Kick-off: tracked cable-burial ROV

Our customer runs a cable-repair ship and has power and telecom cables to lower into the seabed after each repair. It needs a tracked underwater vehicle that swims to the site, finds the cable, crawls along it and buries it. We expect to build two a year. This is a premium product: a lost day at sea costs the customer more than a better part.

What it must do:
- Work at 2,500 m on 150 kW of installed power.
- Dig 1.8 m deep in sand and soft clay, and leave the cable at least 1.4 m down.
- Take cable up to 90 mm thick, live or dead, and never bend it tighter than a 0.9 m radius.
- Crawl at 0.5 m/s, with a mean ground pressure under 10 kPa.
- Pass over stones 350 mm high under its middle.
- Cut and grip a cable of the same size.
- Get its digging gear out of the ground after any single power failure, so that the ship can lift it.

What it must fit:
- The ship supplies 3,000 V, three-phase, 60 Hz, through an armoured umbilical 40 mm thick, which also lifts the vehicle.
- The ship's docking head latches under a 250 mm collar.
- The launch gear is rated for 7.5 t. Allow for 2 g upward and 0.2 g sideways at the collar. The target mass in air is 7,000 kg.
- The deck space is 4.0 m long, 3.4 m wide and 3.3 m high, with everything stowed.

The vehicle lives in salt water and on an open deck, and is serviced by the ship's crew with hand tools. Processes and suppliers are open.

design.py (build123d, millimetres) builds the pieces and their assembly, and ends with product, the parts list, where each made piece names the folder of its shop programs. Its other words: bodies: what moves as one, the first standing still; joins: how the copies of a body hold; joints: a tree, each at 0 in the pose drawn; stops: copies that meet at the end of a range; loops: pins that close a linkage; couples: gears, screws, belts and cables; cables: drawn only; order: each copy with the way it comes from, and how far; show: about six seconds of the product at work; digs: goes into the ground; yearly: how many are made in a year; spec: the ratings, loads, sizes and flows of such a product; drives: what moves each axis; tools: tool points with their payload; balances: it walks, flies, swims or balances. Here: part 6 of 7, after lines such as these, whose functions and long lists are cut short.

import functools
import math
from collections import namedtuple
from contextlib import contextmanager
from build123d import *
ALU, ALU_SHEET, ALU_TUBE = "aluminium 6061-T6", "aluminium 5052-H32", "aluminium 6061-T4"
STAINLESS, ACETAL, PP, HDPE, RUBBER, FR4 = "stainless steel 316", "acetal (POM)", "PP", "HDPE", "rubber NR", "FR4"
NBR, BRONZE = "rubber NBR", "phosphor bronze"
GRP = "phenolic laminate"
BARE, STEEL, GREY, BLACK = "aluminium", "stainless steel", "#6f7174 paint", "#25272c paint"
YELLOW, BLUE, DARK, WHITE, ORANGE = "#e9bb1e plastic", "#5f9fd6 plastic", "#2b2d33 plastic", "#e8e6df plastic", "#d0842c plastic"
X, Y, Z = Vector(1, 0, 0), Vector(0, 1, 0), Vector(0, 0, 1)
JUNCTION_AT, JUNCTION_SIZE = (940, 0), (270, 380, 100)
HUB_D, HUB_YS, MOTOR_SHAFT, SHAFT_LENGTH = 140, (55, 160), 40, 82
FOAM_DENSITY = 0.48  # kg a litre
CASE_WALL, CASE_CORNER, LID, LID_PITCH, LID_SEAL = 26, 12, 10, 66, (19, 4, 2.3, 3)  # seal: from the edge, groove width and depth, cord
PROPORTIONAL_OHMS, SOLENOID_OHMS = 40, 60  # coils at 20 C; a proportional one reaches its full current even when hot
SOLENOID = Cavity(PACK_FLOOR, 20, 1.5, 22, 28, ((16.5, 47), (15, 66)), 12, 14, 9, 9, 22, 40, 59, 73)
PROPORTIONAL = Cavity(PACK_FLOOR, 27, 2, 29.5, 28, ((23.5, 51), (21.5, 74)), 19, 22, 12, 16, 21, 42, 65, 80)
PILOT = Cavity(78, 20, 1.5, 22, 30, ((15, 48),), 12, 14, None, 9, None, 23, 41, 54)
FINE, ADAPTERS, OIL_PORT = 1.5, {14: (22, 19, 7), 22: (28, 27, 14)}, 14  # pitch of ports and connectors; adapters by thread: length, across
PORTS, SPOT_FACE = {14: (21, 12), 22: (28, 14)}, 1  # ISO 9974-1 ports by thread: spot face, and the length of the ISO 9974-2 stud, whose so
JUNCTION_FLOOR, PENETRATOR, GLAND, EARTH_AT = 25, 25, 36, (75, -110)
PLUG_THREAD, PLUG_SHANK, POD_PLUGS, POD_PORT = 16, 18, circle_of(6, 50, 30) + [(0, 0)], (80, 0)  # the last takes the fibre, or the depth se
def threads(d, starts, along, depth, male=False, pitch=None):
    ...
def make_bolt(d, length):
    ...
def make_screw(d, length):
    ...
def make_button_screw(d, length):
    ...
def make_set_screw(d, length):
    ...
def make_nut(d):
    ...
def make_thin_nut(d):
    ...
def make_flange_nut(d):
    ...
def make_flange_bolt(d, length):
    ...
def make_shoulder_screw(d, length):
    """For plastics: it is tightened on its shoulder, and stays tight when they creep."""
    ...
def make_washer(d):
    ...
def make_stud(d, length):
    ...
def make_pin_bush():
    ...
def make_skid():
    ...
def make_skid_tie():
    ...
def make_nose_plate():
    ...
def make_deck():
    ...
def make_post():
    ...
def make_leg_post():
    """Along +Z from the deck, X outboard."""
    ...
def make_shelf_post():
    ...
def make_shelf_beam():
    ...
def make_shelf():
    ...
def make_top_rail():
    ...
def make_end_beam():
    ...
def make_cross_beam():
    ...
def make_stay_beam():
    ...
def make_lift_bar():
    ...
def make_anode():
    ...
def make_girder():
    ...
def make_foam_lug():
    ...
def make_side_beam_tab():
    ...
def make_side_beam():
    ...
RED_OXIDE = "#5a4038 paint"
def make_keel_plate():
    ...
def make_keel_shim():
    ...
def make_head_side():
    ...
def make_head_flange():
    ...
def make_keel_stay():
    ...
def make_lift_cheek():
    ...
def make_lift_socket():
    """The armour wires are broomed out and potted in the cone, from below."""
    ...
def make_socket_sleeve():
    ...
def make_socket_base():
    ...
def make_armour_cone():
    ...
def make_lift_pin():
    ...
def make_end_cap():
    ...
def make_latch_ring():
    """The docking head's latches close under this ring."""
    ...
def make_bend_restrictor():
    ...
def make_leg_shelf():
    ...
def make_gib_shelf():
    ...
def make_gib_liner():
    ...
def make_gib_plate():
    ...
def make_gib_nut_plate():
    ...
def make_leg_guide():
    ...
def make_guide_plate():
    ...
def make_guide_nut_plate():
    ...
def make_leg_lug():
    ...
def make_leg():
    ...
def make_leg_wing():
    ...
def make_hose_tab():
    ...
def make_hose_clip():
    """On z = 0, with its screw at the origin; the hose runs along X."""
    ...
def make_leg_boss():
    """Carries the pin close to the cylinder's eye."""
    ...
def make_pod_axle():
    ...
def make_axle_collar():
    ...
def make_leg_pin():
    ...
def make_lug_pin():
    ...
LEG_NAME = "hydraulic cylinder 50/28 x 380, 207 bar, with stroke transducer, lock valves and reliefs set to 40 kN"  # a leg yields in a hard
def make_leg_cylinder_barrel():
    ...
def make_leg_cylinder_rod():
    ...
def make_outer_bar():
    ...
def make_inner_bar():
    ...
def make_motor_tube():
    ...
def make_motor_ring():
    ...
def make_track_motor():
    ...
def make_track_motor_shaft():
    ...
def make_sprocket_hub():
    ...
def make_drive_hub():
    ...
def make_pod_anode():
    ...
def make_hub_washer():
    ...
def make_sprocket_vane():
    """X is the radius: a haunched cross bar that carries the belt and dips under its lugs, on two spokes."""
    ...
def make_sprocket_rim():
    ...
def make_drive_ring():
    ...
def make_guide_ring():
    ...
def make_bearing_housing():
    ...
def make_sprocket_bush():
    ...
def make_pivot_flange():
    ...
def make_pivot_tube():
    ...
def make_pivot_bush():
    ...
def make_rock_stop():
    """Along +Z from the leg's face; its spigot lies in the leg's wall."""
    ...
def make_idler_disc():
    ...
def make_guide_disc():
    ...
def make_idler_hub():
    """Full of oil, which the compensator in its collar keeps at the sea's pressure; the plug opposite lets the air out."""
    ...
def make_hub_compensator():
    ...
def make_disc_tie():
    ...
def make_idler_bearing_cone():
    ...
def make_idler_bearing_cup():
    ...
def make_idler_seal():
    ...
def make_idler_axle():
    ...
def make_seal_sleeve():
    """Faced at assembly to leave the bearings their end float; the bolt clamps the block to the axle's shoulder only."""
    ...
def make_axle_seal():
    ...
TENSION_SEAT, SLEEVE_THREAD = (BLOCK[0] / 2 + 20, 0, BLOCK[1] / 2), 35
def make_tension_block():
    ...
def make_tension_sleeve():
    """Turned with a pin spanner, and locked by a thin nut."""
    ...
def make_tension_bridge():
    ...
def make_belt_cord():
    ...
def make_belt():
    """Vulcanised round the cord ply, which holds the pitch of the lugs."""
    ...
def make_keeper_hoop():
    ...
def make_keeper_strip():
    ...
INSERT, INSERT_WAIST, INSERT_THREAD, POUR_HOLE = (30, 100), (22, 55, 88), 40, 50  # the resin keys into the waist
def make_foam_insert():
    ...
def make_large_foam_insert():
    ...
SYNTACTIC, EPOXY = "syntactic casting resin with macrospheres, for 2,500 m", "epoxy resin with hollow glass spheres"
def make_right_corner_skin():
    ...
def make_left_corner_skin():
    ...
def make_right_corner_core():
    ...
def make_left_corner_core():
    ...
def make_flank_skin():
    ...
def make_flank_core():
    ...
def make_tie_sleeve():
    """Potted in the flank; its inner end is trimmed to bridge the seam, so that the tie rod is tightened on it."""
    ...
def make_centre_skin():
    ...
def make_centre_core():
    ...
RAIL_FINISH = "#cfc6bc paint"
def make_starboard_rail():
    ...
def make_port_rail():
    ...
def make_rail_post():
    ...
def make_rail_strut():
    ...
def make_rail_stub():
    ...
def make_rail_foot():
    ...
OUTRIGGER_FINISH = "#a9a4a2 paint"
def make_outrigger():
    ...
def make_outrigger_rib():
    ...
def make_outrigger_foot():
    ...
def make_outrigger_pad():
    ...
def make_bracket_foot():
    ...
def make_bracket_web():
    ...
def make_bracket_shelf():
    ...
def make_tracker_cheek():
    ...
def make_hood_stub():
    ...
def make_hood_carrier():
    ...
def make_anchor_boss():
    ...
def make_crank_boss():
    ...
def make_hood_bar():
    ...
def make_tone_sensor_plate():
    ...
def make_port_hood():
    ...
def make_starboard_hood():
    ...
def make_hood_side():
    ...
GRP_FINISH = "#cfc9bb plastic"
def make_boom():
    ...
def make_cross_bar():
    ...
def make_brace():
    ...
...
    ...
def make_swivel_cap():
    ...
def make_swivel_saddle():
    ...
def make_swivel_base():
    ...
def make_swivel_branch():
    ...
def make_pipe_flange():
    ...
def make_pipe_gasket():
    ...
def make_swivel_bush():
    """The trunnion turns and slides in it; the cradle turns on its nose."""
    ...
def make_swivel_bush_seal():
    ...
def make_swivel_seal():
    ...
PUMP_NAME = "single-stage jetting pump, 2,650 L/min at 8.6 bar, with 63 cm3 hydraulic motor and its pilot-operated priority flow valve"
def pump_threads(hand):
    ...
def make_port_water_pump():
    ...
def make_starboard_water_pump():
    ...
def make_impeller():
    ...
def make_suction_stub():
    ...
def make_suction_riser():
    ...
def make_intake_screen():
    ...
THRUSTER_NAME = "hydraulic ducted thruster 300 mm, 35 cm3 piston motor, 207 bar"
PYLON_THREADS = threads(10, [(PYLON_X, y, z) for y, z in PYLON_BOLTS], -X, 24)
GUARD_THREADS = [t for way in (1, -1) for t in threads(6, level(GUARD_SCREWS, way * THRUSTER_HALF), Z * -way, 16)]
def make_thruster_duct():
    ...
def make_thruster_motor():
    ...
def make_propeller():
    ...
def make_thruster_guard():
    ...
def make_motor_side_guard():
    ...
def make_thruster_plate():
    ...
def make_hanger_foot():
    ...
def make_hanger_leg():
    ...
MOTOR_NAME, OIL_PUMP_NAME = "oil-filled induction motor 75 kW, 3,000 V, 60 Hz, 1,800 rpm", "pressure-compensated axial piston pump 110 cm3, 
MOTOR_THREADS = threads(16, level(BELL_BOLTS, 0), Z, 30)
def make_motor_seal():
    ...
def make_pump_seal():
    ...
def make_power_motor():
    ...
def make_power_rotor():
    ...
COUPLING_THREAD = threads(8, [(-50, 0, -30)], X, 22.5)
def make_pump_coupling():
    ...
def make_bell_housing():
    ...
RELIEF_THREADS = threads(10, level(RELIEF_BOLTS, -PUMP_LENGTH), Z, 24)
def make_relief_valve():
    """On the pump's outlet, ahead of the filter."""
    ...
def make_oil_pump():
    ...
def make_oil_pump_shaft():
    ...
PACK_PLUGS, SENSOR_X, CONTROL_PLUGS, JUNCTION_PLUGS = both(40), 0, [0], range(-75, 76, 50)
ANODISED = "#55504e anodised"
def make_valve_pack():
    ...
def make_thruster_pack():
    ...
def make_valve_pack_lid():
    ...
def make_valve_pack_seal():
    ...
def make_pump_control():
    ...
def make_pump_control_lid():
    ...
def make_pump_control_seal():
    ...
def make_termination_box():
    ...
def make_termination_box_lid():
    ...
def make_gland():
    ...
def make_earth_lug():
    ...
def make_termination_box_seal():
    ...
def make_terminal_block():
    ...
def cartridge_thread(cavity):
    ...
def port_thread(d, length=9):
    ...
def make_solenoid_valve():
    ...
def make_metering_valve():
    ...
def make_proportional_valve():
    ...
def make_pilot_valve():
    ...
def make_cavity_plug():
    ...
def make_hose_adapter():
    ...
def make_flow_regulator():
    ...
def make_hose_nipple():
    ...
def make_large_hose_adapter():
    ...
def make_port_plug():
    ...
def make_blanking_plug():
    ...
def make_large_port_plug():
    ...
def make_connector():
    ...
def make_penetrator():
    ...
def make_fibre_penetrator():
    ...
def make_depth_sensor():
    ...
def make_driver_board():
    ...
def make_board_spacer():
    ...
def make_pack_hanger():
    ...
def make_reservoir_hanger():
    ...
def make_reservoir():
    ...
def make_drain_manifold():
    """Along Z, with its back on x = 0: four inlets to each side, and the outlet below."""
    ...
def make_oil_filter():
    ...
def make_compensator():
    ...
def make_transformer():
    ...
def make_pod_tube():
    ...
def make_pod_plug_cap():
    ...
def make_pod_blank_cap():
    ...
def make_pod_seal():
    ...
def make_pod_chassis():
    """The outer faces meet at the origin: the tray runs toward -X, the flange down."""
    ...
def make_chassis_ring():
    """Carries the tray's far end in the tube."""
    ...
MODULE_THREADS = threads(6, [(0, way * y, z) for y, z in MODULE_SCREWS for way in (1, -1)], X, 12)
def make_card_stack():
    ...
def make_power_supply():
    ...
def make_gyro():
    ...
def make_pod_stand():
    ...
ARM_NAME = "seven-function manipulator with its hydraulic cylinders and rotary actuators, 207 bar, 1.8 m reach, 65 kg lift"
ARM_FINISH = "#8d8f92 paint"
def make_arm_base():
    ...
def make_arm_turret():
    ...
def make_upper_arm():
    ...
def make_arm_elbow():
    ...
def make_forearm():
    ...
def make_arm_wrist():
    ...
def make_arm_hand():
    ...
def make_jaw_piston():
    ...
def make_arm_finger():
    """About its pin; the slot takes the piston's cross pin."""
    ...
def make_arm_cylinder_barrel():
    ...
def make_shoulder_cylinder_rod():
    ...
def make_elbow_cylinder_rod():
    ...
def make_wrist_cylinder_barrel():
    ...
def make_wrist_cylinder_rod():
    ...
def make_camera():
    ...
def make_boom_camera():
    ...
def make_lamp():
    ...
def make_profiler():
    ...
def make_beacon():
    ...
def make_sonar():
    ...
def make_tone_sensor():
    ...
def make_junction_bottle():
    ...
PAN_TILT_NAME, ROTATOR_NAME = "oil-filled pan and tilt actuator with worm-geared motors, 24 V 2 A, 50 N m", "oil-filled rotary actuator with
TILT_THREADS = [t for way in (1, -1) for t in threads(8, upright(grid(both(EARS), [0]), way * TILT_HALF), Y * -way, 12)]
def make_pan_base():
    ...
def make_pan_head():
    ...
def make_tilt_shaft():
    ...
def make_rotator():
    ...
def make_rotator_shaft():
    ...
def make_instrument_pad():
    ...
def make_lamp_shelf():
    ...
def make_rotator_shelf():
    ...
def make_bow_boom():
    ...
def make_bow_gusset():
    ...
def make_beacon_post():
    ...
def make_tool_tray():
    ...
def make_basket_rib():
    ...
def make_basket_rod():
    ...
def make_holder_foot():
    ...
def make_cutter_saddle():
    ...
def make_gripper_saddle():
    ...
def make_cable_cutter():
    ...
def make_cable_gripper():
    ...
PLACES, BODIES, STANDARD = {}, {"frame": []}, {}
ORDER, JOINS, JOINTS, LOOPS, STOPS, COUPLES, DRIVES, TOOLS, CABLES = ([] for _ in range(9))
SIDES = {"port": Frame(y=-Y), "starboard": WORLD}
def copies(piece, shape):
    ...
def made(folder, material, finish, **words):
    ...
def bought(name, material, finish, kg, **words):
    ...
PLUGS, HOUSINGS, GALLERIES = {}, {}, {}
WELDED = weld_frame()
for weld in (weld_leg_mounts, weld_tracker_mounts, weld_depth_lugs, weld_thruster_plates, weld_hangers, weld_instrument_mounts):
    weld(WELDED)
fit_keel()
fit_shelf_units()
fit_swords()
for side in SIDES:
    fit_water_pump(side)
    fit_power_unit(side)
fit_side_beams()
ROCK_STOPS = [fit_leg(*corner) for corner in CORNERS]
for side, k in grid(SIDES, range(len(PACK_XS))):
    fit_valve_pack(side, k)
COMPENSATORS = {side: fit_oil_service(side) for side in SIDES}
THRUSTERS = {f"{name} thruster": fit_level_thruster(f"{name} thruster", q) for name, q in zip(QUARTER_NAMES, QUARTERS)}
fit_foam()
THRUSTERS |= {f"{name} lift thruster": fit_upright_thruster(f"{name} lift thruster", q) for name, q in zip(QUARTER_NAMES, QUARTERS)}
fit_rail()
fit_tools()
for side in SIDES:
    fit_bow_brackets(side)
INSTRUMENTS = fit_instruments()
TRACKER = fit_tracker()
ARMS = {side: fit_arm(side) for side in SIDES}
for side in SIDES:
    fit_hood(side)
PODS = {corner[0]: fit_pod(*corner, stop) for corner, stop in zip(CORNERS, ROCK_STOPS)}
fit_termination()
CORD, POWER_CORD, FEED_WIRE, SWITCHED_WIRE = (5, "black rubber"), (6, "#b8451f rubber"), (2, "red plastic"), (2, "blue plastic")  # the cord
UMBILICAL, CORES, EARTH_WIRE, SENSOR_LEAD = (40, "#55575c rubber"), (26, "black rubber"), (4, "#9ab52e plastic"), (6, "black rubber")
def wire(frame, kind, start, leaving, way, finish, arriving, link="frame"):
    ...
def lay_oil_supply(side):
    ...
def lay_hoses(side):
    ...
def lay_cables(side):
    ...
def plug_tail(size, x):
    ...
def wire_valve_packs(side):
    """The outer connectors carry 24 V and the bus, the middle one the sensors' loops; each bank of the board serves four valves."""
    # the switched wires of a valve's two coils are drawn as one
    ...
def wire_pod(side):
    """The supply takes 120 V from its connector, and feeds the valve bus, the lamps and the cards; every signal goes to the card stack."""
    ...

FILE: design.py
def wire_termination_box():
    for k, x in enumerate(JUNCTION_PLUGS):
        start, pole = plug_tail(JUNCTION_SIZE, x), Vector(x / 3, 26 * (k - 4), JUNCTION_FLOOR + 34)
        wire(HOUSINGS["termination box"], POWER_CORD, start, Y, [start + Y * 14, pole + (0, -22, 24)], pole, -Z)
    wire(HOUSINGS["termination box"], EARTH_WIRE, (EARTH_AT[0], EARTH_AT[1] + 22, JUNCTION_FLOOR + 2.5), Y, [], (34, -52, JUNCTION_FLOOR + 22), -X)


wire_termination_box()
for side in SIDES:
    wire_pod(side)
    wire_valve_packs(side)
    lay_oil_supply(side)
    lay_hoses(side)
    lay_cables(side)

PIECES = {
    "Skid": made("skid", ALU, GREY),
    "Skid tie": made("skid_tie", ALU, GREY),
    "Nose plate": made("nose_plate", ALU, GREY),
    "Deck": made("deck", ALU, GREY),
    "Post": made("post", ALU, GREY),
    "Leg post": made("leg_post", ALU, GREY),
    "Shelf post": made("shelf_post", ALU, GREY),
    "Shelf beam": made("shelf_beam", ALU, GREY),
    "Shelf": made("shelf", ALU, GREY),
    "Top rail": made("top_rail", ALU, GREY),
    "End beam": made("end_beam", ALU, GREY),
    "Cross beam": made("cross_beam", ALU, GREY),
    "Lift bar": made("lift_bar", ALU, GREY),
    "Girder": made("girder", ALU, GREY),
    "Stay beam": made("stay_beam", ALU, GREY),
    "Keel stay": made("keel_stay", STAINLESS, STEEL),
    "Socket sleeve": made("socket_sleeve", STAINLESS, RED_OXIDE),
    "Foam lug": made("foam_lug", ALU, GREY),
    "Side beam tab": made("side_beam_tab", ALU, GREY),
    "Side beam": made("side_beam", ALU, GREY),
    "Keel plate": made("keel_plate", STAINLESS, STEEL),
    "Keel shim": made("keel_shim", ALU, BARE),
    "Head flange": made("head_flange", STAINLESS, STEEL),
    "Head side": made("head_side", STAINLESS, STEEL),
    "Lift cheek": made("lift_cheek", STAINLESS, RED_OXIDE),
    "Lift socket": made("lift_socket", STAINLESS, RED_OXIDE),
    "Socket base": made("socket_base", STAINLESS, RED_OXIDE),
    "Lift pin": made("lift_pin", STAINLESS, STEEL),
    "End cap": made("end_cap", STAINLESS, STEEL),
    "Latch ring": made("latch_ring", STAINLESS, RED_OXIDE),
    "Bend restrictor": made("bend_restrictor", HDPE, ORANGE),
    "Leg shelf": made("leg_shelf", ALU, GREY),
    "Gib shelf": made("gib_shelf", ALU, GREY),
    "Leg guide": made("leg_guide", ACETAL, DARK),
    "Gib liner": made("gib_liner", ACETAL, DARK),
    "Guide plate": made("guide_plate", STAINLESS, STEEL),
    "Gib nut plate": made("gib_nut_plate", STAINLESS, STEEL),
    "Gib plate": made("gib_plate", STAINLESS, STEEL),
    "Guide nut plate": made("guide_nut_plate", STAINLESS, STEEL),
    "Leg lug": made("leg_lug", ALU, GREY),
    "Leg": made("leg", STAINLESS, STEEL),
    "Hose tab": made("hose_tab", STAINLESS, STEEL),
    "Leg wing": made("leg_wing", STAINLESS, STEEL),
    "Leg boss": made("leg_boss", STAINLESS, STEEL),
    "Pod axle": made("pod_axle", STAINLESS, STEEL),
    "Axle collar": made("axle_collar", STAINLESS, STEEL),
    "Leg pin": made("leg_pin", STAINLESS, STEEL),
    "Lug pin": made("lug_pin", STAINLESS, STEEL),
    "Outer bar": made("outer_bar", ALU, BARE),
    "Inner bar": made("inner_bar", ALU, BARE),
    "Motor tube": made("motor_tube", ALU, BARE),
    "Motor ring": made("motor_ring", ALU, BARE),
    "Sprocket hub": made("sprocket_hub", ALU, BARE),
    "Hub washer": made("hub_washer", STAINLESS, STEEL),
    "Sprocket vane": made("sprocket_vane", ALU, BARE),
    "Sprocket rim": made("sprocket_rim", ALU, BARE),
    "Drive ring": made("drive_ring", ALU, BARE),
    "Guide ring": made("guide_ring", ALU, BARE),
    "Bearing housing": made("bearing_housing", ALU, "#d9d7d2 paint"),
    "Pivot tube": made("pivot_tube", ALU, BARE),
    "Pivot flange": made("pivot_flange", ALU, BARE),
    "Pivot bush": made("pivot_bush", ACETAL, DARK),
    "Rock stop": made("rock_stop", STAINLESS, STEEL),
    "Idler disc": made("idler_disc", PP, "#5a93b4 plastic"),
    "Guide disc": made("guide_disc", PP, DARK),
    "Idler hub": made("idler_hub", ALU, ANODISED),
    "Disc tie": made("disc_tie", ALU, BARE),
    "Idler axle": made("idler_axle", STAINLESS, STEEL),
    "Seal sleeve": made("seal_sleeve", STAINLESS, STEEL),
    "Tension block": made("tension_block", STAINLESS, STEEL, threads=threads(16, [TENSION_SEAT], -X, 24)),
    "Belt": made("belt", RUBBER, "black rubber"),
    "Keeper hoop": made("keeper_hoop", ALU_TUBE, BARE),
    "Keeper strip": made("keeper_strip", ALU, BARE),
    "Right corner skin": made("right_corner_skin", HDPE, YELLOW),
    "Left corner skin": made("left_corner_skin", HDPE, YELLOW),
    "Flank skin": made("flank_skin", HDPE, YELLOW),
    "Tie sleeve": made("tie_sleeve", GRP, DARK),
    "Centre skin": made("centre_skin", HDPE, YELLOW),

    "Starboard rail": made("starboard_rail", ALU_TUBE, RAIL_FINISH),
    "Port rail": made("port_rail", ALU_TUBE, RAIL_FINISH),
    "Rail post": made("rail_post", ALU, RAIL_FINISH),
    "Rail strut": made("rail_strut", ALU, RAIL_FINISH),
    "Rail stub": made("rail_stub", ALU, RAIL_FINISH),
    "Rail foot": made("rail_foot", ALU, GREY),
    "Outrigger": made("outrigger", ALU, OUTRIGGER_FINISH),
    "Outrigger rib": made("outrigger_rib", ALU, OUTRIGGER_FINISH),
    "Outrigger foot": made("outrigger_foot", ALU, OUTRIGGER_FINISH),
    "Outrigger pad": made("outrigger_pad", ACETAL, DARK),
    "Bracket foot": made("bracket_foot", ALU, GREY),
    "Bracket web": made("bracket_web", ALU, GREY),
    "Bracket shelf": made("bracket_shelf", ALU, GREY),
    "Tracker cheek": made("tracker_cheek", ALU, GREY),
    "Hood stub": made("hood_stub", ALU, GREY),
    "Hood carrier": made("hood_carrier", ALU, BLACK),
    "Anchor boss": made("anchor_boss", ALU, GREY),
    "Crank boss": made("crank_boss", ALU, BLACK),
    "Hood bar": made("hood_bar", ALU, BLACK),
    "Tone sensor plate": made("tone_sensor_plate", ALU, BLACK),
    "Port hood": made("port_hood", PP, "#34363d plastic"),
    "Starboard hood": made("starboard_hood", PP, "#34363d plastic"),
    "Hood side": made("hood_side", PP, "#34363d plastic"),
    "Boom": made("boom", GRP, GRP_FINISH),
    "Cross bar": made("cross_bar", GRP, GRP_FINISH),
    "Brace": made("brace", GRP, "#4b4e68 plastic"),
    "Boom gusset": made("boom_gusset", ALU, BLACK),
    "Inner facing": made("inner_facing", ACETAL, "#2f313c plastic"),
    "Outer facing": made("outer_facing", ACETAL, "#2f313c plastic"),
    "Short sleeve": made("short_sleeve", STAINLESS, STEEL),
    "Brace sleeve": made("brace_sleeve", STAINLESS, STEEL),
    "Boom sleeve": made("boom_sleeve", STAINLESS, STEEL),
    "Facing sleeve": made("facing_sleeve", STAINLESS, STEEL),
    "Long sleeve": made("long_sleeve", STAINLESS, STEEL),
    "Tracker bush": made("tracker_bush", ACETAL, DARK),
    "Corner plate": made("corner_plate", ALU, "#a9adb8 paint"),
    "Fish plate": made("fish_plate", ALU, "#a9adb8 paint"),
    "Coil panel": made("coil_panel", PP, BLUE),
    "Tracker pin": made("tracker_pin", STAINLESS, STEEL),
    "Crank pin": made("crank_pin", STAINLESS, STEEL),
    "Port sword": made("port_sword", STAINLESS, STEEL, threads=jet_threads(-1)),
    "Starboard sword": made("starboard_sword", STAINLESS, STEEL, threads=jet_threads(1)),
    "Trunnion": made("trunnion", STAINLESS, STEEL),
    "Sword cap": made("sword_cap", STAINLESS, STEEL),
    "Port sword head": made("port_sword_head", STAINLESS, STEEL),
    "Starboard sword head": made("starboard_sword_head", STAINLESS, STEEL),
    "Nozzle": made("nozzle", STAINLESS, STEEL, threads=threads(20, [(0, 0, -2)], -Z, 8, True, 1.5)),
    "Rail bush": made("rail_bush", ACETAL, DARK),
    "Slide rail": made("slide_rail", STAINLESS, STEEL),
    "Cradle bar": made("cradle_bar", STAINLESS, STEEL),
    "Cradle cheek": made("cradle_cheek", STAINLESS, STEEL),
    "Rail collar": made("rail_collar", STAINLESS, STEEL),
    "Bar collar": made("bar_collar", STAINLESS, STEEL),
    "Depth lug": made("depth_lug", ALU, GREY),
    "Depressor": made("depressor", ALU, GREY),
    "Depressor hub": made("depressor_hub", ALU, GREY),
    "Depressor lug": made("depressor_lug", ALU, GREY),
    "Depressor pin": made("depressor_pin", STAINLESS, STEEL),
    "Depressor shoe": made("depressor_shoe", PP, WHITE),
    "Shoe side": made("shoe_side", PP, WHITE),
    "Shoe cheek": made("shoe_cheek", PP, WHITE),
    "Swivel body": made("swivel_body", ALU, GREY),
    "Swivel cap": made("swivel_cap", ALU, GREY),
    "Swivel saddle": made("swivel_saddle", ALU, GREY),
    "Swivel base": made("swivel_base", ALU, GREY),
    "Swivel branch": made("swivel_branch", ALU, GREY),
    "Pipe flange": made("pipe_flange", ALU, GREY),
    "Pipe gasket": made("pipe_gasket", NBR, "black rubber"),
    "Swivel bush": made("swivel_bush", ACETAL, DARK),
    "Suction stub": made("suction_stub", ALU, GREY),
    "Suction riser": made("suction_riser", ALU, GREY),
    "Thruster guard": made("thruster_guard", PP, DARK),
    "Motor side guard": made("motor_side_guard", PP, DARK),
    "Thruster plate": made("thruster_plate", ALU, GREY),
    "Hanger foot": made("hanger_foot", ALU, GREY),
    "Hanger leg": made("hanger_leg", ALU, GREY),
    "Bell housing": made("bell_housing", ALU, GREY),
    "Valve pack": made("valve_pack", ALU, ANODISED),
    "Thruster pack": made("thruster_pack", ALU, ANODISED),
    "Valve pack lid": made("valve_pack_lid", ALU, "#75625e anodised"),
    "Pump control": made("pump_control", ALU, ANODISED),
    "Pump control lid": made("pump_control_lid", ALU, ANODISED),
    "Termination box": made("termination_box", ALU, ANODISED),
    "Termination box lid": made("termination_box_lid", ALU, ANODISED),
    "Driver board": made("driver_board", FR4, "green"),
    "Pack hanger": made("pack_hanger", ALU, GREY),
    "Reservoir hanger": made("reservoir_hanger", ALU, GREY),
    "Pod tube": made("pod_tube", ALU, ANODISED),
    "Pod plug cap": made("pod_plug_cap", ALU, ANODISED),
    "Pod blank cap": made("pod_blank_cap", ALU, ANODISED),
    "Pod chassis": made("pod_chassis", ALU_SHEET, BARE),
    "Pod stand": made("pod_stand", ALU, GREY),
    "Instrument pad": made("instrument_pad", ALU, GREY),
    "Lamp shelf": made("lamp_shelf", ALU, GREY),
    "Rotator shelf": made("rotator_shelf", ALU, GREY),
    "Bow boom": made("bow_boom", ALU, GREY),
    "Bow gusset": made("bow_gusset", ALU, GREY),
    "Beacon post": made("beacon_post", ALU, GREY),
    "Tool tray": made("tool_tray", ALU, GREY),
    "Holder foot": made("holder_foot", ALU, GREY),
    "Cutter saddle": made("cutter_saddle", ALU, GREY),
    "Gripper saddle": made("gripper_saddle", ALU, GREY),
    "Basket rib": made("basket_rib", ALU, BARE),
    "Basket rod": made("basket_rod", ALU, BARE),
    "Pin bush": bought("wrapped bronze bush ISO 3547, 30 x 34 x 30", BRONZE, "bronze", 0.053),
    "Anode": bought("bolt-on zinc anode 3.5 kg, with cast-in strap", "zinc", "zinc", 3.9),
    "Armour cone": bought("socketing resin, poured round the armour wires", "resin", "#b9a777 plastic", 0.45),
    "Leg cylinder barrel": bought(LEG_NAME, STAINLESS, STEEL, 3.7),
    "Leg cylinder rod": bought(LEG_NAME, STAINLESS, "chrome", 3.8),
    "Track motor": bought("orbital wheel motor 200 cm3, 207 bar, with counterbalance valves", "cast iron", "#4a3a33 paint", 18),
    "Hose clip": bought("rubber-lined hose clip DIN 3016, 30 x 20, for M8", STAINLESS, STEEL, 0.04),
    "Track motor shaft": bought("orbital wheel motor 200 cm3, 207 bar, with counterbalance valves", "alloy steel 42CrMo4", STEEL, 2.1, threads=threads(12, [(0, 0, HUB_YS[0] + SHAFT_LENGTH)], -Z, 24)),
    "Drive hub": made("drive_hub", STAINLESS, STEEL),
    "Sprocket bush": made("sprocket_bush", ACETAL, WHITE),
    "Tension sleeve": made("tension_sleeve", BRONZE, "bronze", threads=threads(16, [(0, 0, 0)], Z, SLEEVE_THREAD)),
    "Tension bridge": made("tension_bridge", STAINLESS, STEEL),
    "Belt cord": bought("endless rubberised polyester cord ply EP 400, 3 x 380", "polyester", "black rubber", 4),
    "Pod anode": bought("zinc disc anode 50 x 20", "zinc", "zinc", 0.24),
    "Hub compensator": bought("screw-in spring-loaded oil compensator 40 mL, 0.5 bar, M14 x 1.5 taper", ACETAL, DARK, 0.25, threads=port_thread(OIL_PORT)),
    "Idler bearing cone": bought("taper roller bearing 32008, 40 x 68 x 19", "bearing steel 100Cr6", STEEL, 0.17),
    "Idler bearing cup": bought("taper roller bearing 32008, 40 x 68 x 19", "bearing steel 100Cr6", STEEL, 0.1),
    "Idler seal": bought("radial lip seal 50 x 68 x 8, NBR", "rubber NBR", "black rubber", 0.03),
    "Axle seal": bought("O-ring 37 x 2, NBR 70", NBR, "black rubber", 0.001),
    "Right corner core": bought(SYNTACTIC, EPOXY, YELLOW, 385 * FOAM_DENSITY),
    "Left corner core": bought(SYNTACTIC, EPOXY, YELLOW, 385 * FOAM_DENSITY),
    "Foam insert": made("foam_insert", STAINLESS, STEEL),
    "Large foam insert": made("large_foam_insert", STAINLESS, STEEL, threads=threads(16, [(0, 0, 0)], Z, INSERT_THREAD)),
    "Flank core": bought(SYNTACTIC, EPOXY, "#c08d14 plastic", 418 * FOAM_DENSITY),
    "Centre core": bought(SYNTACTIC, EPOXY, YELLOW, 585 * FOAM_DENSITY),
    "Search coil": bought("enamelled copper wire 1.5 mm, 40 turns, potted", "copper", "copper", 2.6),
    "Fold eye bush": bought("wrapped bronze bush ISO 3547, 40 x 44 x 30", BRONZE, "bronze", 0.07),
    "Fold cylinder barrel": bought(FOLD_NAME, STAINLESS, STEEL, 2.9),
    "Fold cylinder rod": bought(FOLD_NAME, STAINLESS, "chrome", 2.2),
    "Shoe sleeve": made("shoe_sleeve", STAINLESS, STEEL),
    "Circlip": bought("circlip DIN 471, 80 x 2.5", STAINLESS, STEEL, 0.03, flexible=True),
    "Rail eye bush": bought("wrapped bronze bush ISO 3547, 70 x 75 x 30", BRONZE, "bronze", 0.15),
    "Bar eye bush": bought("wrapped bronze bush ISO 3547, 50 x 55 x 30", BRONZE, "bronze", 0.11),
    "Spread cylinder barrel": bought(SPREAD_NAME, STAINLESS, STEEL, 1.6, threads=threads(12, [(0, 0, 0)], Z, 22)),
    "Spread cylinder rod": bought(SPREAD_NAME, STAINLESS, "chrome", 1.3, threads=threads(12, [(0, 0, SPREAD_LENGTH)], -Z, 22)),
    "Depth cylinder barrel": bought(DEPTH_NAME, STAINLESS, STEEL, 4.6),
    "Depth cylinder rod": bought(DEPTH_NAME, STAINLESS, "chrome", 4.9),
    "Depressor cylinder barrel": bought(DEPRESSOR_NAME, STAINLESS, STEEL, 2),
    "Depressor cylinder rod": bought(DEPRESSOR_NAME, STAINLESS, "chrome", 1.3),
    "Swivel bush seal": bought("O-ring 138 x 4, NBR 70", NBR, "black rubber", 0.007),
    "Swivel seal": bought("O-ring 119 x 5, NBR 70", NBR, "black rubber", 0.009),
    "Port water pump": bought(PUMP_NAME, STAINLESS, GREY, 150, threads=pump_threads(-1)),
    "Starboard water pump": bought(PUMP_NAME, STAINLESS, GREY, 150, threads=pump_threads(1)),
    "Impeller": bought(PUMP_NAME, STAINLESS, STEEL, 11),
    "Intake screen": bought("suction strainer for DN 125 pipe, with band clamp", STAINLESS, "#55575c paint", 3.7),
    "Thruster duct": bought(THRUSTER_NAME, ALU, "#6d7484 paint", 9, threads=GUARD_THREADS),
    "Thruster motor": bought(THRUSTER_NAME, "cast iron", "#48494d paint", 15, threads=PYLON_THREADS),
    "Propeller": bought(THRUSTER_NAME, "aluminium A356", BLACK, 2.2),
    "Power motor": bought(MOTOR_NAME, "electrical steel M400-50A", GREY, 310, threads=MOTOR_THREADS),
    "Power rotor": bought(MOTOR_NAME, "electrical steel M400-50A", STEEL, 110),
    "Pump coupling": bought("flexible jaw coupling, keyed 55 and 32 mm bores, 685 N m", "cast iron", "blackened steel", 5, threads=COUPLING_THREAD),
    "Motor seal": bought("O-ring 184 x 3, NBR 70", NBR, "black rubber", 0.005),
    "Pump seal": bought("O-ring 121 x 3, NBR 70", NBR, "black rubber", 0.003),
    "Relief valve": bought("flange-mounted pilot-operated relief valve, 200 L/min, set to 230 bar", "ductile iron", BLACK, 4.5),
    "Hose nipple": bought("hose nipple M14 x 1.5 taper, sealed in, to 37 degree flare", STAINLESS, STEEL, 0.03, threads=port_thread(14)),
    "Oil pump": bought(OIL_PUMP_NAME, "cast iron", BLACK, 44, threads=RELIEF_THREADS),
    "Oil pump shaft": bought(OIL_PUMP_NAME, "alloy steel 42CrMo4", STEEL, 7),
    "Valve pack seal": bought("O-ring 270 x 3, NBR 70", NBR, "black rubber", 0.007),
    "Pump control seal": bought("O-ring 115 x 3, NBR 70", NBR, "black rubber", 0.003),
    "Gland": bought("cable gland M36 x 1.5 with O-ring, for 26 mm", STAINLESS, STEEL, 0.2, threads=threads(GLAND, [(0, 0, 0)], -Z, LID, True, FINE)),
    "Earth lug": bought("ring terminal M6, for 6 mm2", "copper", "copper", 0.003),
    "Termination box seal": bought("O-ring 350 x 3, NBR 70", NBR, "black rubber", 0.009),
    "Terminal block": bought("terminal block 3.3 kV, 9 ways with earth bar, and fibre splice tray", "PBT-GF30 V0", "#8a4b2a plastic", 0.9),
    "Solenoid valve": bought("screw-in solenoid valve 4/3, closed centre, 24 V 0.4 A, 207 bar, 20 L/min, M20 x 1.5", "mild steel S235", "blackened steel", 0.28, threads=cartridge_thread(SOLENOID)),
    "Metering valve": bought(f"screw-in proportional valve 4/3 with pressure compensator, 24 V 0.4 A regulated, {PROPORTIONAL_OHMS} ohm, 207 bar, 6 L/min, M20 x 1.5", "mild steel S235", "zinc steel", 0.32, threads=cartridge_thread(SOLENOID)),
    "Flow regulator": bought("hose adapter ISO 9974-2 M14 x 1.5 with pressure-compensated flow regulator and free return, set 1 to 6 L/min", STAINLESS, STEEL, 0.04, threads=port_thread(14, PORTS[14][1])),
    "Proportional valve": bought(f"screw-in two-stage proportional valve 4/3, 24 V 0.4 A regulated, {PROPORTIONAL_OHMS} ohm, 207 bar, 60 L/min, M27 x 2", "mild steel S235", "zinc steel", 0.55, threads=cartridge_thread(PROPORTIONAL)),
    "Pilot valve": bought(f"screw-in proportional pilot valve 3/2, 24 V 0.4 A regulated, {PROPORTIONAL_OHMS} ohm, 207 bar, M20 x 1.5", "mild steel S235", "zinc steel", 0.27, threads=cartridge_thread(PILOT)),
    "Cavity plug": bought("cavity plug, all ports blocked, M20 x 1.5", "mild steel S235", "zinc steel", 0.1, threads=cartridge_thread(SOLENOID)),
    "Hose adapter": bought("hose adapter ISO 9974-2 M14 x 1.5 with soft seal, to 37 degree flare", STAINLESS, STEEL, 0.03, threads=port_thread(14, PORTS[14][1])),
    "Large hose adapter": bought("hose adapter ISO 9974-2 M22 x 1.5 with soft seal, to 37 degree flare", STAINLESS, STEEL, 0.07, threads=port_thread(22, PORTS[22][1])),
    "Port plug": bought("hexagon socket pipe plug DIN 906 M14 x 1.5, sealed in", STAINLESS, STEEL, 0.009, threads=port_thread(14)),
    "Blanking plug": bought("blanking plug ISO 9974-4 M14 x 1.5 with soft seal", STAINLESS, STEEL, 0.022, threads=port_thread(14, PORTS[14][1])),
    "Large port plug": bought("blanking plug ISO 9974-4 M22 x 1.5 with soft seal", STAINLESS, STEEL, 0.06, threads=port_thread(22, PORTS[22][1])),
    "Connector": bought("keyed wet-mate bulkhead connector M16 x 1.5 with O-ring, with its plug", "brass C360", "black rubber", 0.12, threads=port_thread(PLUG_THREAD, PLUG_SHANK)),
    "Penetrator": bought("moulded penetrator M25 x 1.5 with O-ring, for 3.3 kV and earth, or fibre", "brass C360", "black rubber", 0.25, threads=port_thread(PENETRATOR, PLUG_SHANK)),
    "Board spacer": bought("nylon spacer 3.2 x 6 x 10", "PA6", WHITE, 0.001),
    "Reservoir": bought("compensated oil reservoir 7 L, 0.5 bar, with level sensor", ALU, "#9fb0bd paint", 16),
    "Drain manifold": bought("drain manifold with eight 37 degree flare inlets, the spare one capped, and a 19 mm outlet", ALU, ANODISED, 0.8),
    "Oil filter": bought("pressure filter 200 L/min, 10 micron, 250 bar", "ductile iron", BLACK, 11),
    "Compensator": bought("spring-loaded oil compensator 2.7 L, 0.5 bar", ACETAL, DARK, 5),
    "Transformer": bought("oil-filled subsea transformer 3,000 V to 120 V, 8 kVA, with 4 A and 2 x 20 A fuses", "electrical steel M400-50A", GREY, 130),
    "Pod seal": bought("O-ring 192 x 4, NBR 90", NBR, "black rubber", 0.009),
    "Chassis ring": made("chassis_ring", ACETAL, WHITE),
    "Fibre penetrator": bought("optical bulkhead penetrator M16 x 1.5 with O-ring, two single-mode fibres, 300 bar", STAINLESS, STEEL, 0.14, threads=port_thread(PLUG_THREAD, PLUG_SHANK)),
    "Depth sensor": bought("bulkhead pressure sensor M16 x 1.5 with O-ring, 300 bar, 4 to 20 mA", STAINLESS, STEEL, 0.18, threads=port_thread(PLUG_THREAD, PLUG_SHANK)),
    "Card stack": bought("PC card stack with fan: computer, serial, I/O and cable tracker cards, fibre and video multiplexer, 24 V 3 A", FR4, "green", 0.7, threads=MODULE_THREADS),
    "Power supply": bought("baseplate-cooled power supply 120 V to 24 V 25 A, fused outputs, with six lamp dimmers", ALU, BARE, 1.6),
    "Gyro": bought("gyro compass, 24 V 2 A", ALU, BLACK, 2.6, threads=MODULE_THREADS),
    "Arm base": bought(ARM_NAME, ALU, ARM_FINISH, 4),
    "Arm turret": bought(ARM_NAME, ALU, ARM_FINISH, 3.4),
    "Upper arm": bought(ARM_NAME, ALU, ARM_FINISH, 11),
    "Arm elbow": bought(ARM_NAME, ALU, "#b9bcc2 paint", 10),
    "Forearm": bought(ARM_NAME, ALU, "#b9bcc2 paint", 5.5),
    "Arm wrist": bought(ARM_NAME, ALU, "#8c93a3 paint", 5),
    "Arm hand": bought(ARM_NAME, STAINLESS, STEEL, 3.2),
    "Jaw piston": bought(ARM_NAME, STAINLESS, "chrome", 0.19),
    "Arm finger": bought(ARM_NAME, STAINLESS, STEEL, 0.5),
    "Arm cylinder barrel": bought(ARM_NAME, STAINLESS, ARM_FINISH, 2.2),
    "Shoulder cylinder rod": bought(ARM_NAME, STAINLESS, "chrome", 1.5),
    "Elbow cylinder rod": bought(ARM_NAME, STAINLESS, "chrome", 1.7),
    "Wrist cylinder barrel": bought(ARM_NAME, STAINLESS, ARM_FINISH, 1.4),
    "Wrist cylinder rod": bought(ARM_NAME, STAINLESS, "chrome", 0.9),
    "Camera": bought("subsea video camera, 24 V 0.5 A", ALU, "#45464c paint", 1.8),
    "Boom camera": bought("subsea low-light camera in a square housing, 24 V 0.5 A", ALU, "#6e6664 paint", 2),
    "Lamp": bought("subsea lamp, 120 V 150 W", ALU, BLACK, 1.1),
    "Profiler": bought("profiling sonar, 24 V 0.5 A", ALU, BLACK, 3.2),
    "Beacon": bought("acoustic beacon with its own cells", ALU, BLACK, 2.7),
    "Sonar": bought("obstacle avoidance sonar, 24 V 1 A", ALU, "#8e98a3 paint", 5),
    "Tone sensor": bought("triaxial tone-sensing coil set with preamplifier, 24 V", "PVC", "#3d4046 plastic", 3),
    "Junction bottle": bought("oil-filled junction bottle with eight connectors", ACETAL, DARK, 1.9),
    "Pan base": bought(PAN_TILT_NAME, ALU, "#56575c paint", 1.4),
    "Pan head": bought(PAN_TILT_NAME, ALU, "#56575c paint", 2.8),
    "Tilt shaft": bought(PAN_TILT_NAME, STAINLESS, STEEL, 1.6, threads=TILT_THREADS),
    "Rotator": bought(ROTATOR_NAME, ALU, "#56575c paint", 2.8),
    "Rotator shaft": bought(ROTATOR_NAME, STAINLESS, STEEL, 1.6, threads=TILT_THREADS),
    "Cable cutter": bought("hydraulic cable cutter for 100 mm armoured cable, with T-bar handle", "alloy steel 42CrMo4", "#3a3330 paint", 62),
    "Cable gripper": bought("hydraulic cable gripper, 17 to 100 mm, 20 t, with T-bar handle", "alloy steel 42CrMo4", BLACK, 38),
}

if __name__ == "__main__":
    assembly = Compound(children=[
        *copies("Skid", make_skid()),  # Skid
        *copies("Skid tie", make_skid_tie()),  # Skid tie
        *copies("Nose plate", make_nose_plate()),  # Nose plate
        *copies("Deck", make_deck()),  # Deck
        *copies("Post", make_post()),  # Post
        *copies("Leg post", make_leg_post()),  # Leg post
        *copies("Shelf post", make_shelf_post()),  # Shelf post
        *copies("Shelf beam", make_shelf_beam()),  # Shelf beam
        *copies("Shelf", make_shelf()),  # Shelf
        *copies("End beam", make_end_beam()),  # End beam
        *copies("Top rail", make_top_rail()),  # Top rail
        *copies("Cross beam", make_cross_beam()),  # Cross beam
        *copies("Stay beam", make_stay_beam()),  # Stay beam
        *copies("Lift bar", make_lift_bar()),  # Lift bar
        *copies("Girder", make_girder()),  # Girder
        *copies("Foam lug", make_foam_lug()),  # Foam lug
        *copies("Side beam tab", make_side_beam_tab()),  # Side beam tab
        *copies("Leg shelf", make_leg_shelf()),  # Leg shelf
        *copies("Gib shelf", make_gib_shelf()),  # Gib shelf
        *copies("Leg lug", make_leg_lug()),  # Leg lug
        *copies("Tracker cheek", make_tracker_cheek()),  # Tracker cheek
        *copies("Hood stub", make_hood_stub()),  # Hood stub
        *copies("Anchor boss", make_anchor_boss()),  # Anchor boss
        *copies("Hood carrier", make_hood_carrier()),  # Hood carrier
        *copies("Hood bar", make_hood_bar()),  # Hood bar
        *copies("Tone sensor plate", make_tone_sensor_plate()),  # Tone sensor plate
        *copies("Depth lug", make_depth_lug()),  # Depth lug
        *copies("Thruster plate", make_thruster_plate()),  # Thruster plate
        *copies("Pack hanger", make_pack_hanger()),  # Pack hanger
        *copies("Reservoir hanger", make_reservoir_hanger()),  # Reservoir hanger
        *copies("Bow boom", make_bow_boom()),  # Bow boom
        *copies("Bow gusset", make_bow_gusset()),  # Bow gusset
        *copies("Rotator shelf", make_rotator_shelf()),  # Rotator shelf
        *copies("Instrument pad", make_instrument_pad()),  # Instrument pad
        *copies("Beacon post", make_beacon_post()),  # Beacon post
        *copies("Lamp shelf", make_lamp_shelf()),  # Lamp shelf
        *copies("Keel plate", make_keel_plate()),  # Keel plate
        *copies("Keel shim", make_keel_shim()),  # Keel shim
        *copies("Head flange", make_head_flange()),  # Head flange
        *copies("Head side", make_head_side()),  # Head side
        *copies("Keel stay", make_keel_stay()),  # Keel stay
        *copies("Bolt M20x90", make_bolt(20, 90)),  # Bolt M20x90
        *copies("Nut M20", make_nut(20)),  # Nut M20
        *copies("Pod tube", make_pod_tube()),  # Pod tube
        *copies("Pod blank cap", make_pod_blank_cap()),  # Pod blank cap
        *copies("Pod seal", make_pod_seal()),  # Pod seal
        *copies("Screw M6x40", make_screw(6, 40)),  # Screw M6x40
        *copies("Pod stand", make_pod_stand()),  # Pod stand
        *copies("Bolt M10x35", make_bolt(10, 35)),  # Bolt M10x35
        *copies("Pod plug cap", make_pod_plug_cap()),  # Pod plug cap
        *copies("Connector", make_connector()),  # Connector
        *copies("Fibre penetrator", make_fibre_penetrator()),  # Fibre penetrator
        *copies("Pod chassis", make_pod_chassis()),  # Pod chassis
        *copies("Chassis ring", make_chassis_ring()),  # Chassis ring
        *copies("Screw M6x16", make_screw(6, 16)),  # Screw M6x16
        *copies("Power supply", make_power_supply()),  # Power supply
        *copies("Screw M6x12", make_screw(6, 12)),  # Screw M6x12
        *copies("Card stack", make_card_stack()),  # Card stack
        *copies("Depth sensor", make_depth_sensor()),  # Depth sensor
        *copies("Bolt M10x40", make_bolt(10, 40)),  # Bolt M10x40
        *copies("Gyro", make_gyro()),  # Gyro
        *copies("Transformer", make_transformer()),  # Transformer
        *copies("Bolt M12x35", make_bolt(12, 35)),  # Bolt M12x35
        *copies("Termination box", make_termination_box()),  # Termination box
        *copies("Terminal block", make_terminal_block()),  # Terminal block
        *copies("Screw M6x20", make_screw(6, 20)),  # Screw M6x20
        *copies("Flange bolt M10x140", make_flange_bolt(10, 140)),  # Flange bolt M10x140
        *copies("Earth lug", make_earth_lug()),  # Earth lug
        *copies("Port plug", make_port_plug()),  # Port plug
        *copies("Blanking plug", make_blanking_plug()),  # Blanking plug
        *copies("Hose adapter", make_hose_adapter()),  # Hose adapter
        *copies("Penetrator", make_penetrator()),  # Penetrator
        *copies("Termination box seal", make_termination_box_seal()),  # Termination box seal
        *copies("Termination box lid", make_termination_box_lid()),  # Termination box lid
        *copies("Gland", make_gland()),  # Gland
        *copies("Pump control", make_pump_control()),  # Pump control
        *copies("Pilot valve", make_pilot_valve()),  # Pilot valve
        *copies("Pump control seal", make_pump_control_seal()),  # Pump control seal
        *copies("Pump control lid", make_pump_control_lid()),  # Pump control lid
        *copies("Slide rail", make_slide_rail()),  # Slide rail
        *copies("Depressor hub", make_depressor_hub()),  # Depressor hub
        *copies("Depressor", make_depressor()),  # Depressor
        *copies("Depressor lug", make_depressor_lug()),  # Depressor lug
        *copies("Rail bush", make_rail_bush()),  # Rail bush
        *copies("Depressor shoe", make_depressor_shoe()),  # Depressor shoe
        *copies("Shoe side", make_shoe_side()),  # Shoe side
        *copies("Shoe sleeve", make_shoe_sleeve()),  # Shoe sleeve
        *copies("Shoe cheek", make_shoe_cheek()),  # Shoe cheek
        *copies("Rail collar", make_rail_collar()),  # Rail collar
        *copies("Set screw M8x12", make_set_screw(8, 12)),  # Set screw M8x12
        *copies("Depressor cylinder barrel", make_depressor_cylinder_barrel()),  # Depressor cylinder barrel
        *copies("Depressor cylinder rod", make_depressor_cylinder_rod()),  # Depressor cylinder rod
        *copies("Bar eye bush", make_bar_eye_bush()),  # Bar eye bush
        *copies("Pin bush", make_pin_bush()),  # Pin bush
        *copies("Depressor pin", make_depressor_pin()),  # Depressor pin
        *copies("Washer M12", make_washer(12)),  # Washer M12
        *copies("Bolt M12x25", make_bolt(12, 25)),  # Bolt M12x25
        *copies("Cradle bar", make_cradle_bar()),  # Cradle bar
        *copies("Bar collar", make_bar_collar()),  # Bar collar
        *copies("Trunnion", make_trunnion()),  # Trunnion
        *copies("Port sword", make_port_sword()),  # Port sword
        *copies("Sword cap", make_sword_cap()),  # Sword cap
        *copies("Port sword head", make_port_sword_head()),  # Port sword head
        *copies("Circlip", make_circlip()),  # Circlip
        *copies("Nozzle", make_nozzle()),  # Nozzle
        *copies("Starboard sword", make_starboard_sword()),  # Starboard sword
        *copies("Starboard sword head", make_starboard_sword_head()),  # Starboard sword head
        *copies("Spread cylinder barrel", make_spread_cylinder_barrel()),  # Spread cylinder barrel
        *copies("Spread cylinder rod", make_spread_cylinder_rod()),  # Spread cylinder rod
        *copies("Bolt M12x40", make_bolt(12, 40)),  # Bolt M12x40
        *copies("Depth cylinder barrel", make_depth_cylinder_barrel()),  # Depth cylinder barrel
        *copies("Depth cylinder rod", make_depth_cylinder_rod()),  # Depth cylinder rod
        *copies("Rail eye bush", make_rail_eye_bush()),  # Rail eye bush
        *copies("Cradle cheek", make_cradle_cheek()),  # Cradle cheek
        *copies("Bolt M20x45", make_bolt(20, 45)),  # Bolt M20x45
        *copies("Bolt M16x35", make_bolt(16, 35)),  # Bolt M16x35
        *copies("Bolt M12x30", make_bolt(12, 30)),  # Bolt M12x30
        *copies("Swivel base", make_swivel_base()),  # Swivel base
        *copies("Swivel saddle", make_swivel_saddle()),  # Swivel saddle
        *copies("Swivel body", make_swivel_body()),  # Swivel body
        *copies("Swivel cap", make_swivel_cap()),  # Swivel cap
        *copies("Swivel branch", make_swivel_branch()),  # Swivel branch
        *copies("Pipe flange", make_pipe_flange()),  # Pipe flange
        *copies("Swivel bush", make_swivel_bush()),  # Swivel bush
        *copies("Swivel bush seal", make_swivel_bush_seal()),  # Swivel bush seal
        *copies("Swivel seal", make_swivel_seal()),  # Swivel seal
        *copies("Bolt M16x40", make_bolt(16, 40)),  # Bolt M16x40
        *copies("Lug pin", make_lug_pin()),  # Lug pin
        *copies("Pipe gasket", make_pipe_gasket()),  # Pipe gasket
        *copies("Port water pump", make_port_water_pump()),  # Port water pump
        *copies("Impeller", make_impeller()),  # Impeller
        *copies("Bolt M12x45", make_bolt(12, 45)),  # Bolt M12x45
        *copies("Suction stub", make_suction_stub()),  # Suction stub
        *copies("Suction riser", make_suction_riser()),  # Suction riser
        *copies("Intake screen", make_intake_screen()),  # Intake screen
        *copies("Power motor", make_power_motor()),  # Power motor
        *copies("Power rotor", make_power_rotor()),  # Power rotor
        *copies("Pump coupling", make_pump_coupling()),  # Pump coupling
        *copies("Motor seal", make_motor_seal()),  # Motor seal
        *copies("Set screw M8x20", make_set_screw(8, 20)),  # Set screw M8x20
        *copies("Bell housing", make_bell_housing()),  # Bell housing
        *copies("Bolt M16x45", make_bolt(16, 45)),  # Bolt M16x45
        *copies("Oil pump", make_oil_pump()),  # Oil pump
        *copies("Oil pump shaft", make_oil_pump_shaft()),  # Oil pump shaft
        *copies("Pump seal", make_pump_seal()),  # Pump seal
        *copies("Hose nipple", make_hose_nipple()),  # Hose nipple
        *copies("Relief valve", make_relief_valve()),  # Relief valve
        *copies("Starboard water pump", make_starboard_water_pump()),  # Starboard water pump
        *copies("Side beam", make_side_beam()),  # Side beam
        *copies("Anode", make_anode()),  # Anode
        *copies("Bolt M10x20", make_bolt(10, 20)),  # Bolt M10x20
        *copies("Guide nut plate", make_guide_nut_plate()),  # Guide nut plate
        *copies("Leg guide", make_leg_guide()),  # Leg guide
        *copies("Gib liner", make_gib_liner()),  # Gib liner
        *copies("Guide plate", make_guide_plate()),  # Guide plate
        *copies("Gib nut plate", make_gib_nut_plate()),  # Gib nut plate
        *copies("Gib plate", make_gib_plate()),  # Gib plate
        *copies("Bolt M8x55", make_bolt(8, 55)),  # Bolt M8x55
        *copies("Leg", make_leg()),  # Leg
        *copies("Hose tab", make_hose_tab()),  # Hose tab
        *copies("Leg wing", make_leg_wing()),  # Leg wing
        *copies("Pod axle", make_pod_axle()),  # Pod axle
        *copies("Axle collar", make_axle_collar()),  # Axle collar
        *copies("Leg boss", make_leg_boss()),  # Leg boss
        *copies("Leg cylinder barrel", make_leg_cylinder_barrel()),  # Leg cylinder barrel
        *copies("Leg cylinder rod", make_leg_cylinder_rod()),  # Leg cylinder rod
        *copies("Leg pin", make_leg_pin()),  # Leg pin
        *copies("Valve pack", make_valve_pack()),  # Valve pack
        *copies("Solenoid valve", make_solenoid_valve()),  # Solenoid valve
        *copies("Flow regulator", make_flow_regulator()),  # Flow regulator
        *copies("Board spacer", make_board_spacer()),  # Board spacer
        *copies("Driver board", make_driver_board()),  # Driver board
        *copies("Screw M3x20", make_screw(3, 20)),  # Screw M3x20
        *copies("Valve pack seal", make_valve_pack_seal()),  # Valve pack seal
        *copies("Valve pack lid", make_valve_pack_lid()),  # Valve pack lid
        *copies("Metering valve", make_metering_valve()),  # Metering valve
        *copies("Cavity plug", make_cavity_plug()),  # Cavity plug
        *copies("Thruster pack", make_thruster_pack()),  # Thruster pack
        *copies("Proportional valve", make_proportional_valve()),  # Proportional valve
        *copies("Large hose adapter", make_large_hose_adapter()),  # Large hose adapter
        *copies("Large port plug", make_large_port_plug()),  # Large port plug
        *copies("Reservoir", make_reservoir()),  # Reservoir
        *copies("Drain manifold", make_drain_manifold()),  # Drain manifold
        *copies("Screw M8x20", make_screw(8, 20)),  # Screw M8x20
        *copies("Screw M8x16", make_screw(8, 16)),  # Screw M8x16

        *copies("Oil filter", make_oil_filter()),  # Oil filter
        *copies("Compensator", make_compensator()),  # Compensator
        *copies("Thruster duct", make_thruster_duct()),  # Thruster duct
        *copies("Thruster motor", make_thruster_motor()),  # Thruster motor
        *copies("Propeller", make_propeller()),  # Propeller
        *copies("Thruster guard", make_thruster_guard()),  # Thruster guard
        *copies("Shoulder screw M6x6", make_shoulder_screw(6, 6)),  # Shoulder screw M6x6
        *copies("Motor side guard", make_motor_side_guard()),  # Motor side guard
        *copies("Centre skin", make_centre_skin()),  # Centre skin
        *copies("Large foam insert", make_large_foam_insert()),  # Large foam insert
        *copies("Foam insert", make_foam_insert()),  # Foam insert
        *copies("Centre core", make_centre_core()),  # Centre core
        *copies("Bolt M16x55", make_bolt(16, 55)),  # Bolt M16x55
        *copies("Right corner skin", make_right_corner_skin()),  # Right corner skin
        *copies("Right corner core", make_right_corner_core()),  # Right corner core
        *copies("Left corner skin", make_left_corner_skin()),  # Left corner skin
        *copies("Left corner core", make_left_corner_core()),  # Left corner core
        *copies("Flank skin", make_flank_skin()),  # Flank skin
        *copies("Tie sleeve", make_tie_sleeve()),  # Tie sleeve
        *copies("Flank core", make_flank_core()),  # Flank core
        *copies("Stud M16x755", make_stud(16, 755)),  # Stud M16x755
        *copies("Washer M16", make_washer(16)),  # Washer M16
        *copies("Nut M16", make_nut(16)),  # Nut M16
        *copies("Hanger leg", make_hanger_leg()),  # Hanger leg
        *copies("Hanger foot", make_hanger_foot()),  # Hanger foot
        *copies("Bolt M10x50", make_bolt(10, 50)),  # Bolt M10x50
        *copies("Bolt M12x65", make_bolt(12, 65)),  # Bolt M12x65
        *copies("Port rail", make_port_rail()),  # Port rail
        *copies("Starboard rail", make_starboard_rail()),  # Starboard rail
        *copies("Rail post", make_rail_post()),  # Rail post
        *copies("Rail foot", make_rail_foot()),  # Rail foot
        *copies("Rail stub", make_rail_stub()),  # Rail stub
        *copies("Rail strut", make_rail_strut()),  # Rail strut
        *copies("Tool tray", make_tool_tray()),  # Tool tray
        *copies("Holder foot", make_holder_foot()),  # Holder foot
        *copies("Cutter saddle", make_cutter_saddle()),  # Cutter saddle
        *copies("Gripper saddle", make_gripper_saddle()),  # Gripper saddle
        *copies("Basket rib", make_basket_rib()),  # Basket rib
        *copies("Basket rod", make_basket_rod()),  # Basket rod
        *copies("Cable gripper", make_cable_gripper()),  # Cable gripper
        *copies("Bolt M10x25", make_bolt(10, 25)),  # Bolt M10x25
        *copies("Cable cutter", make_cable_cutter()),  # Cable cutter
        *copies("Outrigger foot", make_outrigger_foot()),  # Outrigger foot
        *copies("Outrigger", make_outrigger()),  # Outrigger
        *copies("Outrigger rib", make_outrigger_rib()),  # Outrigger rib
        *copies("Outrigger pad", make_outrigger_pad()),  # Outrigger pad
        *copies("Button screw M10x30", make_button_screw(10, 30)),  # Button screw M10x30
        *copies("Bracket foot", make_bracket_foot()),  # Bracket foot
        *copies("Bracket shelf", make_bracket_shelf()),  # Bracket shelf
        *copies("Bracket web", make_bracket_web()),  # Bracket web
        *copies("Pan base", make_pan_base()),  # Pan base
        *copies("Pan head", make_pan_head()),  # Pan head
        *copies("Tilt shaft", make_tilt_shaft()),  # Tilt shaft
        *copies("Camera", make_camera()),  # Camera
        *copies("Lamp", make_lamp()),  # Lamp
        *copies("Sonar", make_sonar()),  # Sonar
        *copies("Boom camera", make_boom_camera()),  # Boom camera
        *copies("Profiler", make_profiler()),  # Profiler
        *copies("Junction bottle", make_junction_bottle()),  # Junction bottle
        *copies("Beacon", make_beacon()),  # Beacon
        *copies("Tone sensor", make_tone_sensor()),  # Tone sensor
        *copies("Rotator", make_rotator()),  # Rotator
        *copies("Rotator shaft", make_rotator_shaft()),  # Rotator shaft
        *copies("Boom", make_boom()),  # Boom
        *copies("Boom sleeve", make_boom_sleeve()),  # Boom sleeve
        *copies("Boom gusset", make_boom_gusset()),  # Boom gusset
        *copies("Crank boss", make_crank_boss()),  # Crank boss
        *copies("Tracker bush", make_tracker_bush()),  # Tracker bush
        *copies("Outer facing", make_outer_facing()),  # Outer facing
        *copies("Inner facing", make_inner_facing()),  # Inner facing
        *copies("Long sleeve", make_long_sleeve()),  # Long sleeve
        *copies("Facing sleeve", make_facing_sleeve()),  # Facing sleeve
        *copies("Bolt M10x130", make_bolt(10, 130)),  # Bolt M10x130
        *copies("Flange nut M10", make_flange_nut(10)),  # Flange nut M10
        *copies("Flange bolt M10x130", make_flange_bolt(10, 130)),  # Flange bolt M10x130
        *copies("Flange bolt M10x120", make_flange_bolt(10, 120)),  # Flange bolt M10x120
        *copies("Brace", make_brace()),  # Brace
        *copies("Short sleeve", make_short_sleeve()),  # Short sleeve
        *copies("Brace sleeve", make_brace_sleeve()),  # Brace sleeve
        *copies("Button screw M10x70", make_button_screw(10, 70)),  # Button screw M10x70
        *copies("Fold cylinder barrel", make_fold_cylinder_barrel()),  # Fold cylinder barrel
        *copies("Fold cylinder rod", make_fold_cylinder_rod()),  # Fold cylinder rod
        *copies("Fold eye bush", make_fold_eye_bush()),  # Fold eye bush
        *copies("Crank pin", make_crank_pin()),  # Crank pin
        *copies("Bolt M16x30", make_bolt(16, 30)),  # Bolt M16x30
        *copies("Cross bar", make_cross_bar()),  # Cross bar
        *copies("Coil panel", make_coil_panel()),  # Coil panel
        *copies("Search coil", make_search_coil()),  # Search coil
        *copies("Corner plate", make_corner_plate()),  # Corner plate
        *copies("Fish plate", make_fish_plate()),  # Fish plate
        *copies("Bolt M10x120", make_bolt(10, 120)),  # Bolt M10x120
        *copies("Bolt M10x70", make_bolt(10, 70)),  # Bolt M10x70
        *copies("Tracker pin", make_tracker_pin()),  # Tracker pin
        *copies("Arm base", make_arm_base()),  # Arm base
        *copies("Arm turret", make_arm_turret()),  # Arm turret
        *copies("Upper arm", make_upper_arm()),  # Upper arm
        *copies("Arm elbow", make_arm_elbow()),  # Arm elbow
        *copies("Forearm", make_forearm()),  # Forearm
        *copies("Arm wrist", make_arm_wrist()),  # Arm wrist
        *copies("Arm hand", make_arm_hand()),  # Arm hand
        *copies("Jaw piston", make_jaw_piston()),  # Jaw piston
        *copies("Arm cylinder barrel", make_arm_cylinder_barrel()),  # Arm cylinder barrel
        *copies("Shoulder cylinder rod", make_shoulder_cylinder_rod()),  # Shoulder cylinder rod
        *copies("Elbow cylinder rod", make_elbow_cylinder_rod()),  # Elbow cylinder rod
        *copies("Wrist cylinder barrel", make_wrist_cylinder_barrel()),  # Wrist cylinder barrel
        *copies("Wrist cylinder rod", make_wrist_cylinder_rod()),  # Wrist cylinder rod
        *copies("Arm finger", make_arm_finger()),  # Arm finger
        *copies("Port hood", make_port_hood()),  # Port hood
        *copies("Shoulder screw M10x10", make_shoulder_screw(10, 10)),  # Shoulder screw M10x10
        *copies("Hood side", make_hood_side()),  # Hood side
        *copies("Starboard hood", make_starboard_hood()),  # Starboard hood
        *copies("Inner bar", make_inner_bar()),  # Inner bar
        *copies("Motor tube", make_motor_tube()),  # Motor tube
        *copies("Motor ring", make_motor_ring()),  # Motor ring
        *copies("Rock stop", make_rock_stop()),  # Rock stop
        *copies("Track motor", make_track_motor()),  # Track motor
        *copies("Hose clip", make_hose_clip()),  # Hose clip
        *copies("Track motor shaft", make_track_motor_shaft()),  # Track motor shaft
        *copies("Screw M12x35", make_screw(12, 35)),  # Screw M12x35
        *copies("Screw M10x35", make_screw(10, 35)),  # Screw M10x35
        *copies("Screw M8x30", make_screw(8, 30)),  # Screw M8x30
        *copies("Guide ring", make_guide_ring()),  # Guide ring
        *copies("Sprocket vane", make_sprocket_vane()),  # Sprocket vane
        *copies("Drive ring", make_drive_ring()),  # Drive ring
        *copies("Sprocket hub", make_sprocket_hub()),  # Sprocket hub
        *copies("Sprocket rim", make_sprocket_rim()),  # Sprocket rim
        *copies("Drive hub", make_drive_hub()),  # Drive hub
        *copies("Pod anode", make_pod_anode()),  # Pod anode
        *copies("Hub washer", make_hub_washer()),  # Hub washer
        *copies("Screw M12x25", make_screw(12, 25)),  # Screw M12x25
        *copies("Pivot tube", make_pivot_tube()),  # Pivot tube
        *copies("Pivot flange", make_pivot_flange()),  # Pivot flange
        *copies("Pivot bush", make_pivot_bush()),  # Pivot bush
        *copies("Idler hub", make_idler_hub()),  # Idler hub
        *copies("Hub compensator", make_hub_compensator()),  # Hub compensator
        *copies("Guide disc", make_guide_disc()),  # Guide disc
        *copies("Shoulder screw M10x25", make_shoulder_screw(10, 25)),  # Shoulder screw M10x25
        *copies("Idler disc", make_idler_disc()),  # Idler disc
        *copies("Disc tie", make_disc_tie()),  # Disc tie
        *copies("Idler bearing cup", make_idler_bearing_cup()),  # Idler bearing cup
        *copies("Idler bearing cone", make_idler_bearing_cone()),  # Idler bearing cone
        *copies("Idler axle", make_idler_axle()),  # Idler axle
        *copies("Idler seal", make_idler_seal()),  # Idler seal
        *copies("Axle seal", make_axle_seal()),  # Axle seal
        *copies("Seal sleeve", make_seal_sleeve()),  # Seal sleeve
        *copies("Belt", make_belt()),  # Belt
        *copies("Belt cord", make_belt_cord()),  # Belt cord
        *copies("Outer bar", make_outer_bar()),  # Outer bar
        *copies("Bearing housing", make_bearing_housing()),  # Bearing housing
        *copies("Sprocket bush", make_sprocket_bush()),  # Sprocket bush
        *copies("Screw M8x25", make_screw(8, 25)),  # Screw M8x25
        *copies("Stud M16x190", make_stud(16, 190)),  # Stud M16x190
        *copies("Tension block", make_tension_block()),  # Tension block
        *copies("Tension sleeve", make_tension_sleeve()),  # Tension sleeve
        *copies("Tension bridge", make_tension_bridge()),  # Tension bridge
        *copies("Thin nut M16", make_thin_nut(16)),  # Thin nut M16
        *copies("Screw M12x130", make_screw(12, 130)),  # Screw M12x130
        *copies("Keeper strip", make_keeper_strip()),  # Keeper strip
        *copies("Keeper hoop", make_keeper_hoop()),  # Keeper hoop
        *copies("End cap", make_end_cap()),  # End cap
        *copies("Lift socket", make_lift_socket()),  # Lift socket
        *copies("Latch ring", make_latch_ring()),  # Latch ring
        *copies("Armour cone", make_armour_cone()),  # Armour cone
        *copies("Socket sleeve", make_socket_sleeve()),  # Socket sleeve
        *copies("Socket base", make_socket_base()),  # Socket base
        *copies("Lift cheek", make_lift_cheek()),  # Lift cheek
        *copies("Bend restrictor", make_bend_restrictor()),  # Bend restrictor
        *copies("Shoulder screw M12x30", make_shoulder_screw(12, 30)),  # Shoulder screw M12x30
        *copies("Lift pin", make_lift_pin()),  # Lift pin
    ])

product = {
    "name": "Tracked cable-burial ROV",
    "yearly": 2,
    "pieces": {**PIECES, **STANDARD},
    "bodies": BODIES,
    "joins": JOINS,
    "joints": JOINTS,
    "stops": STOPS,
    "loops": LOOPS,
    "couples": COUPLES,
    "drives": DRIVES,
    "tools": TOOLS,
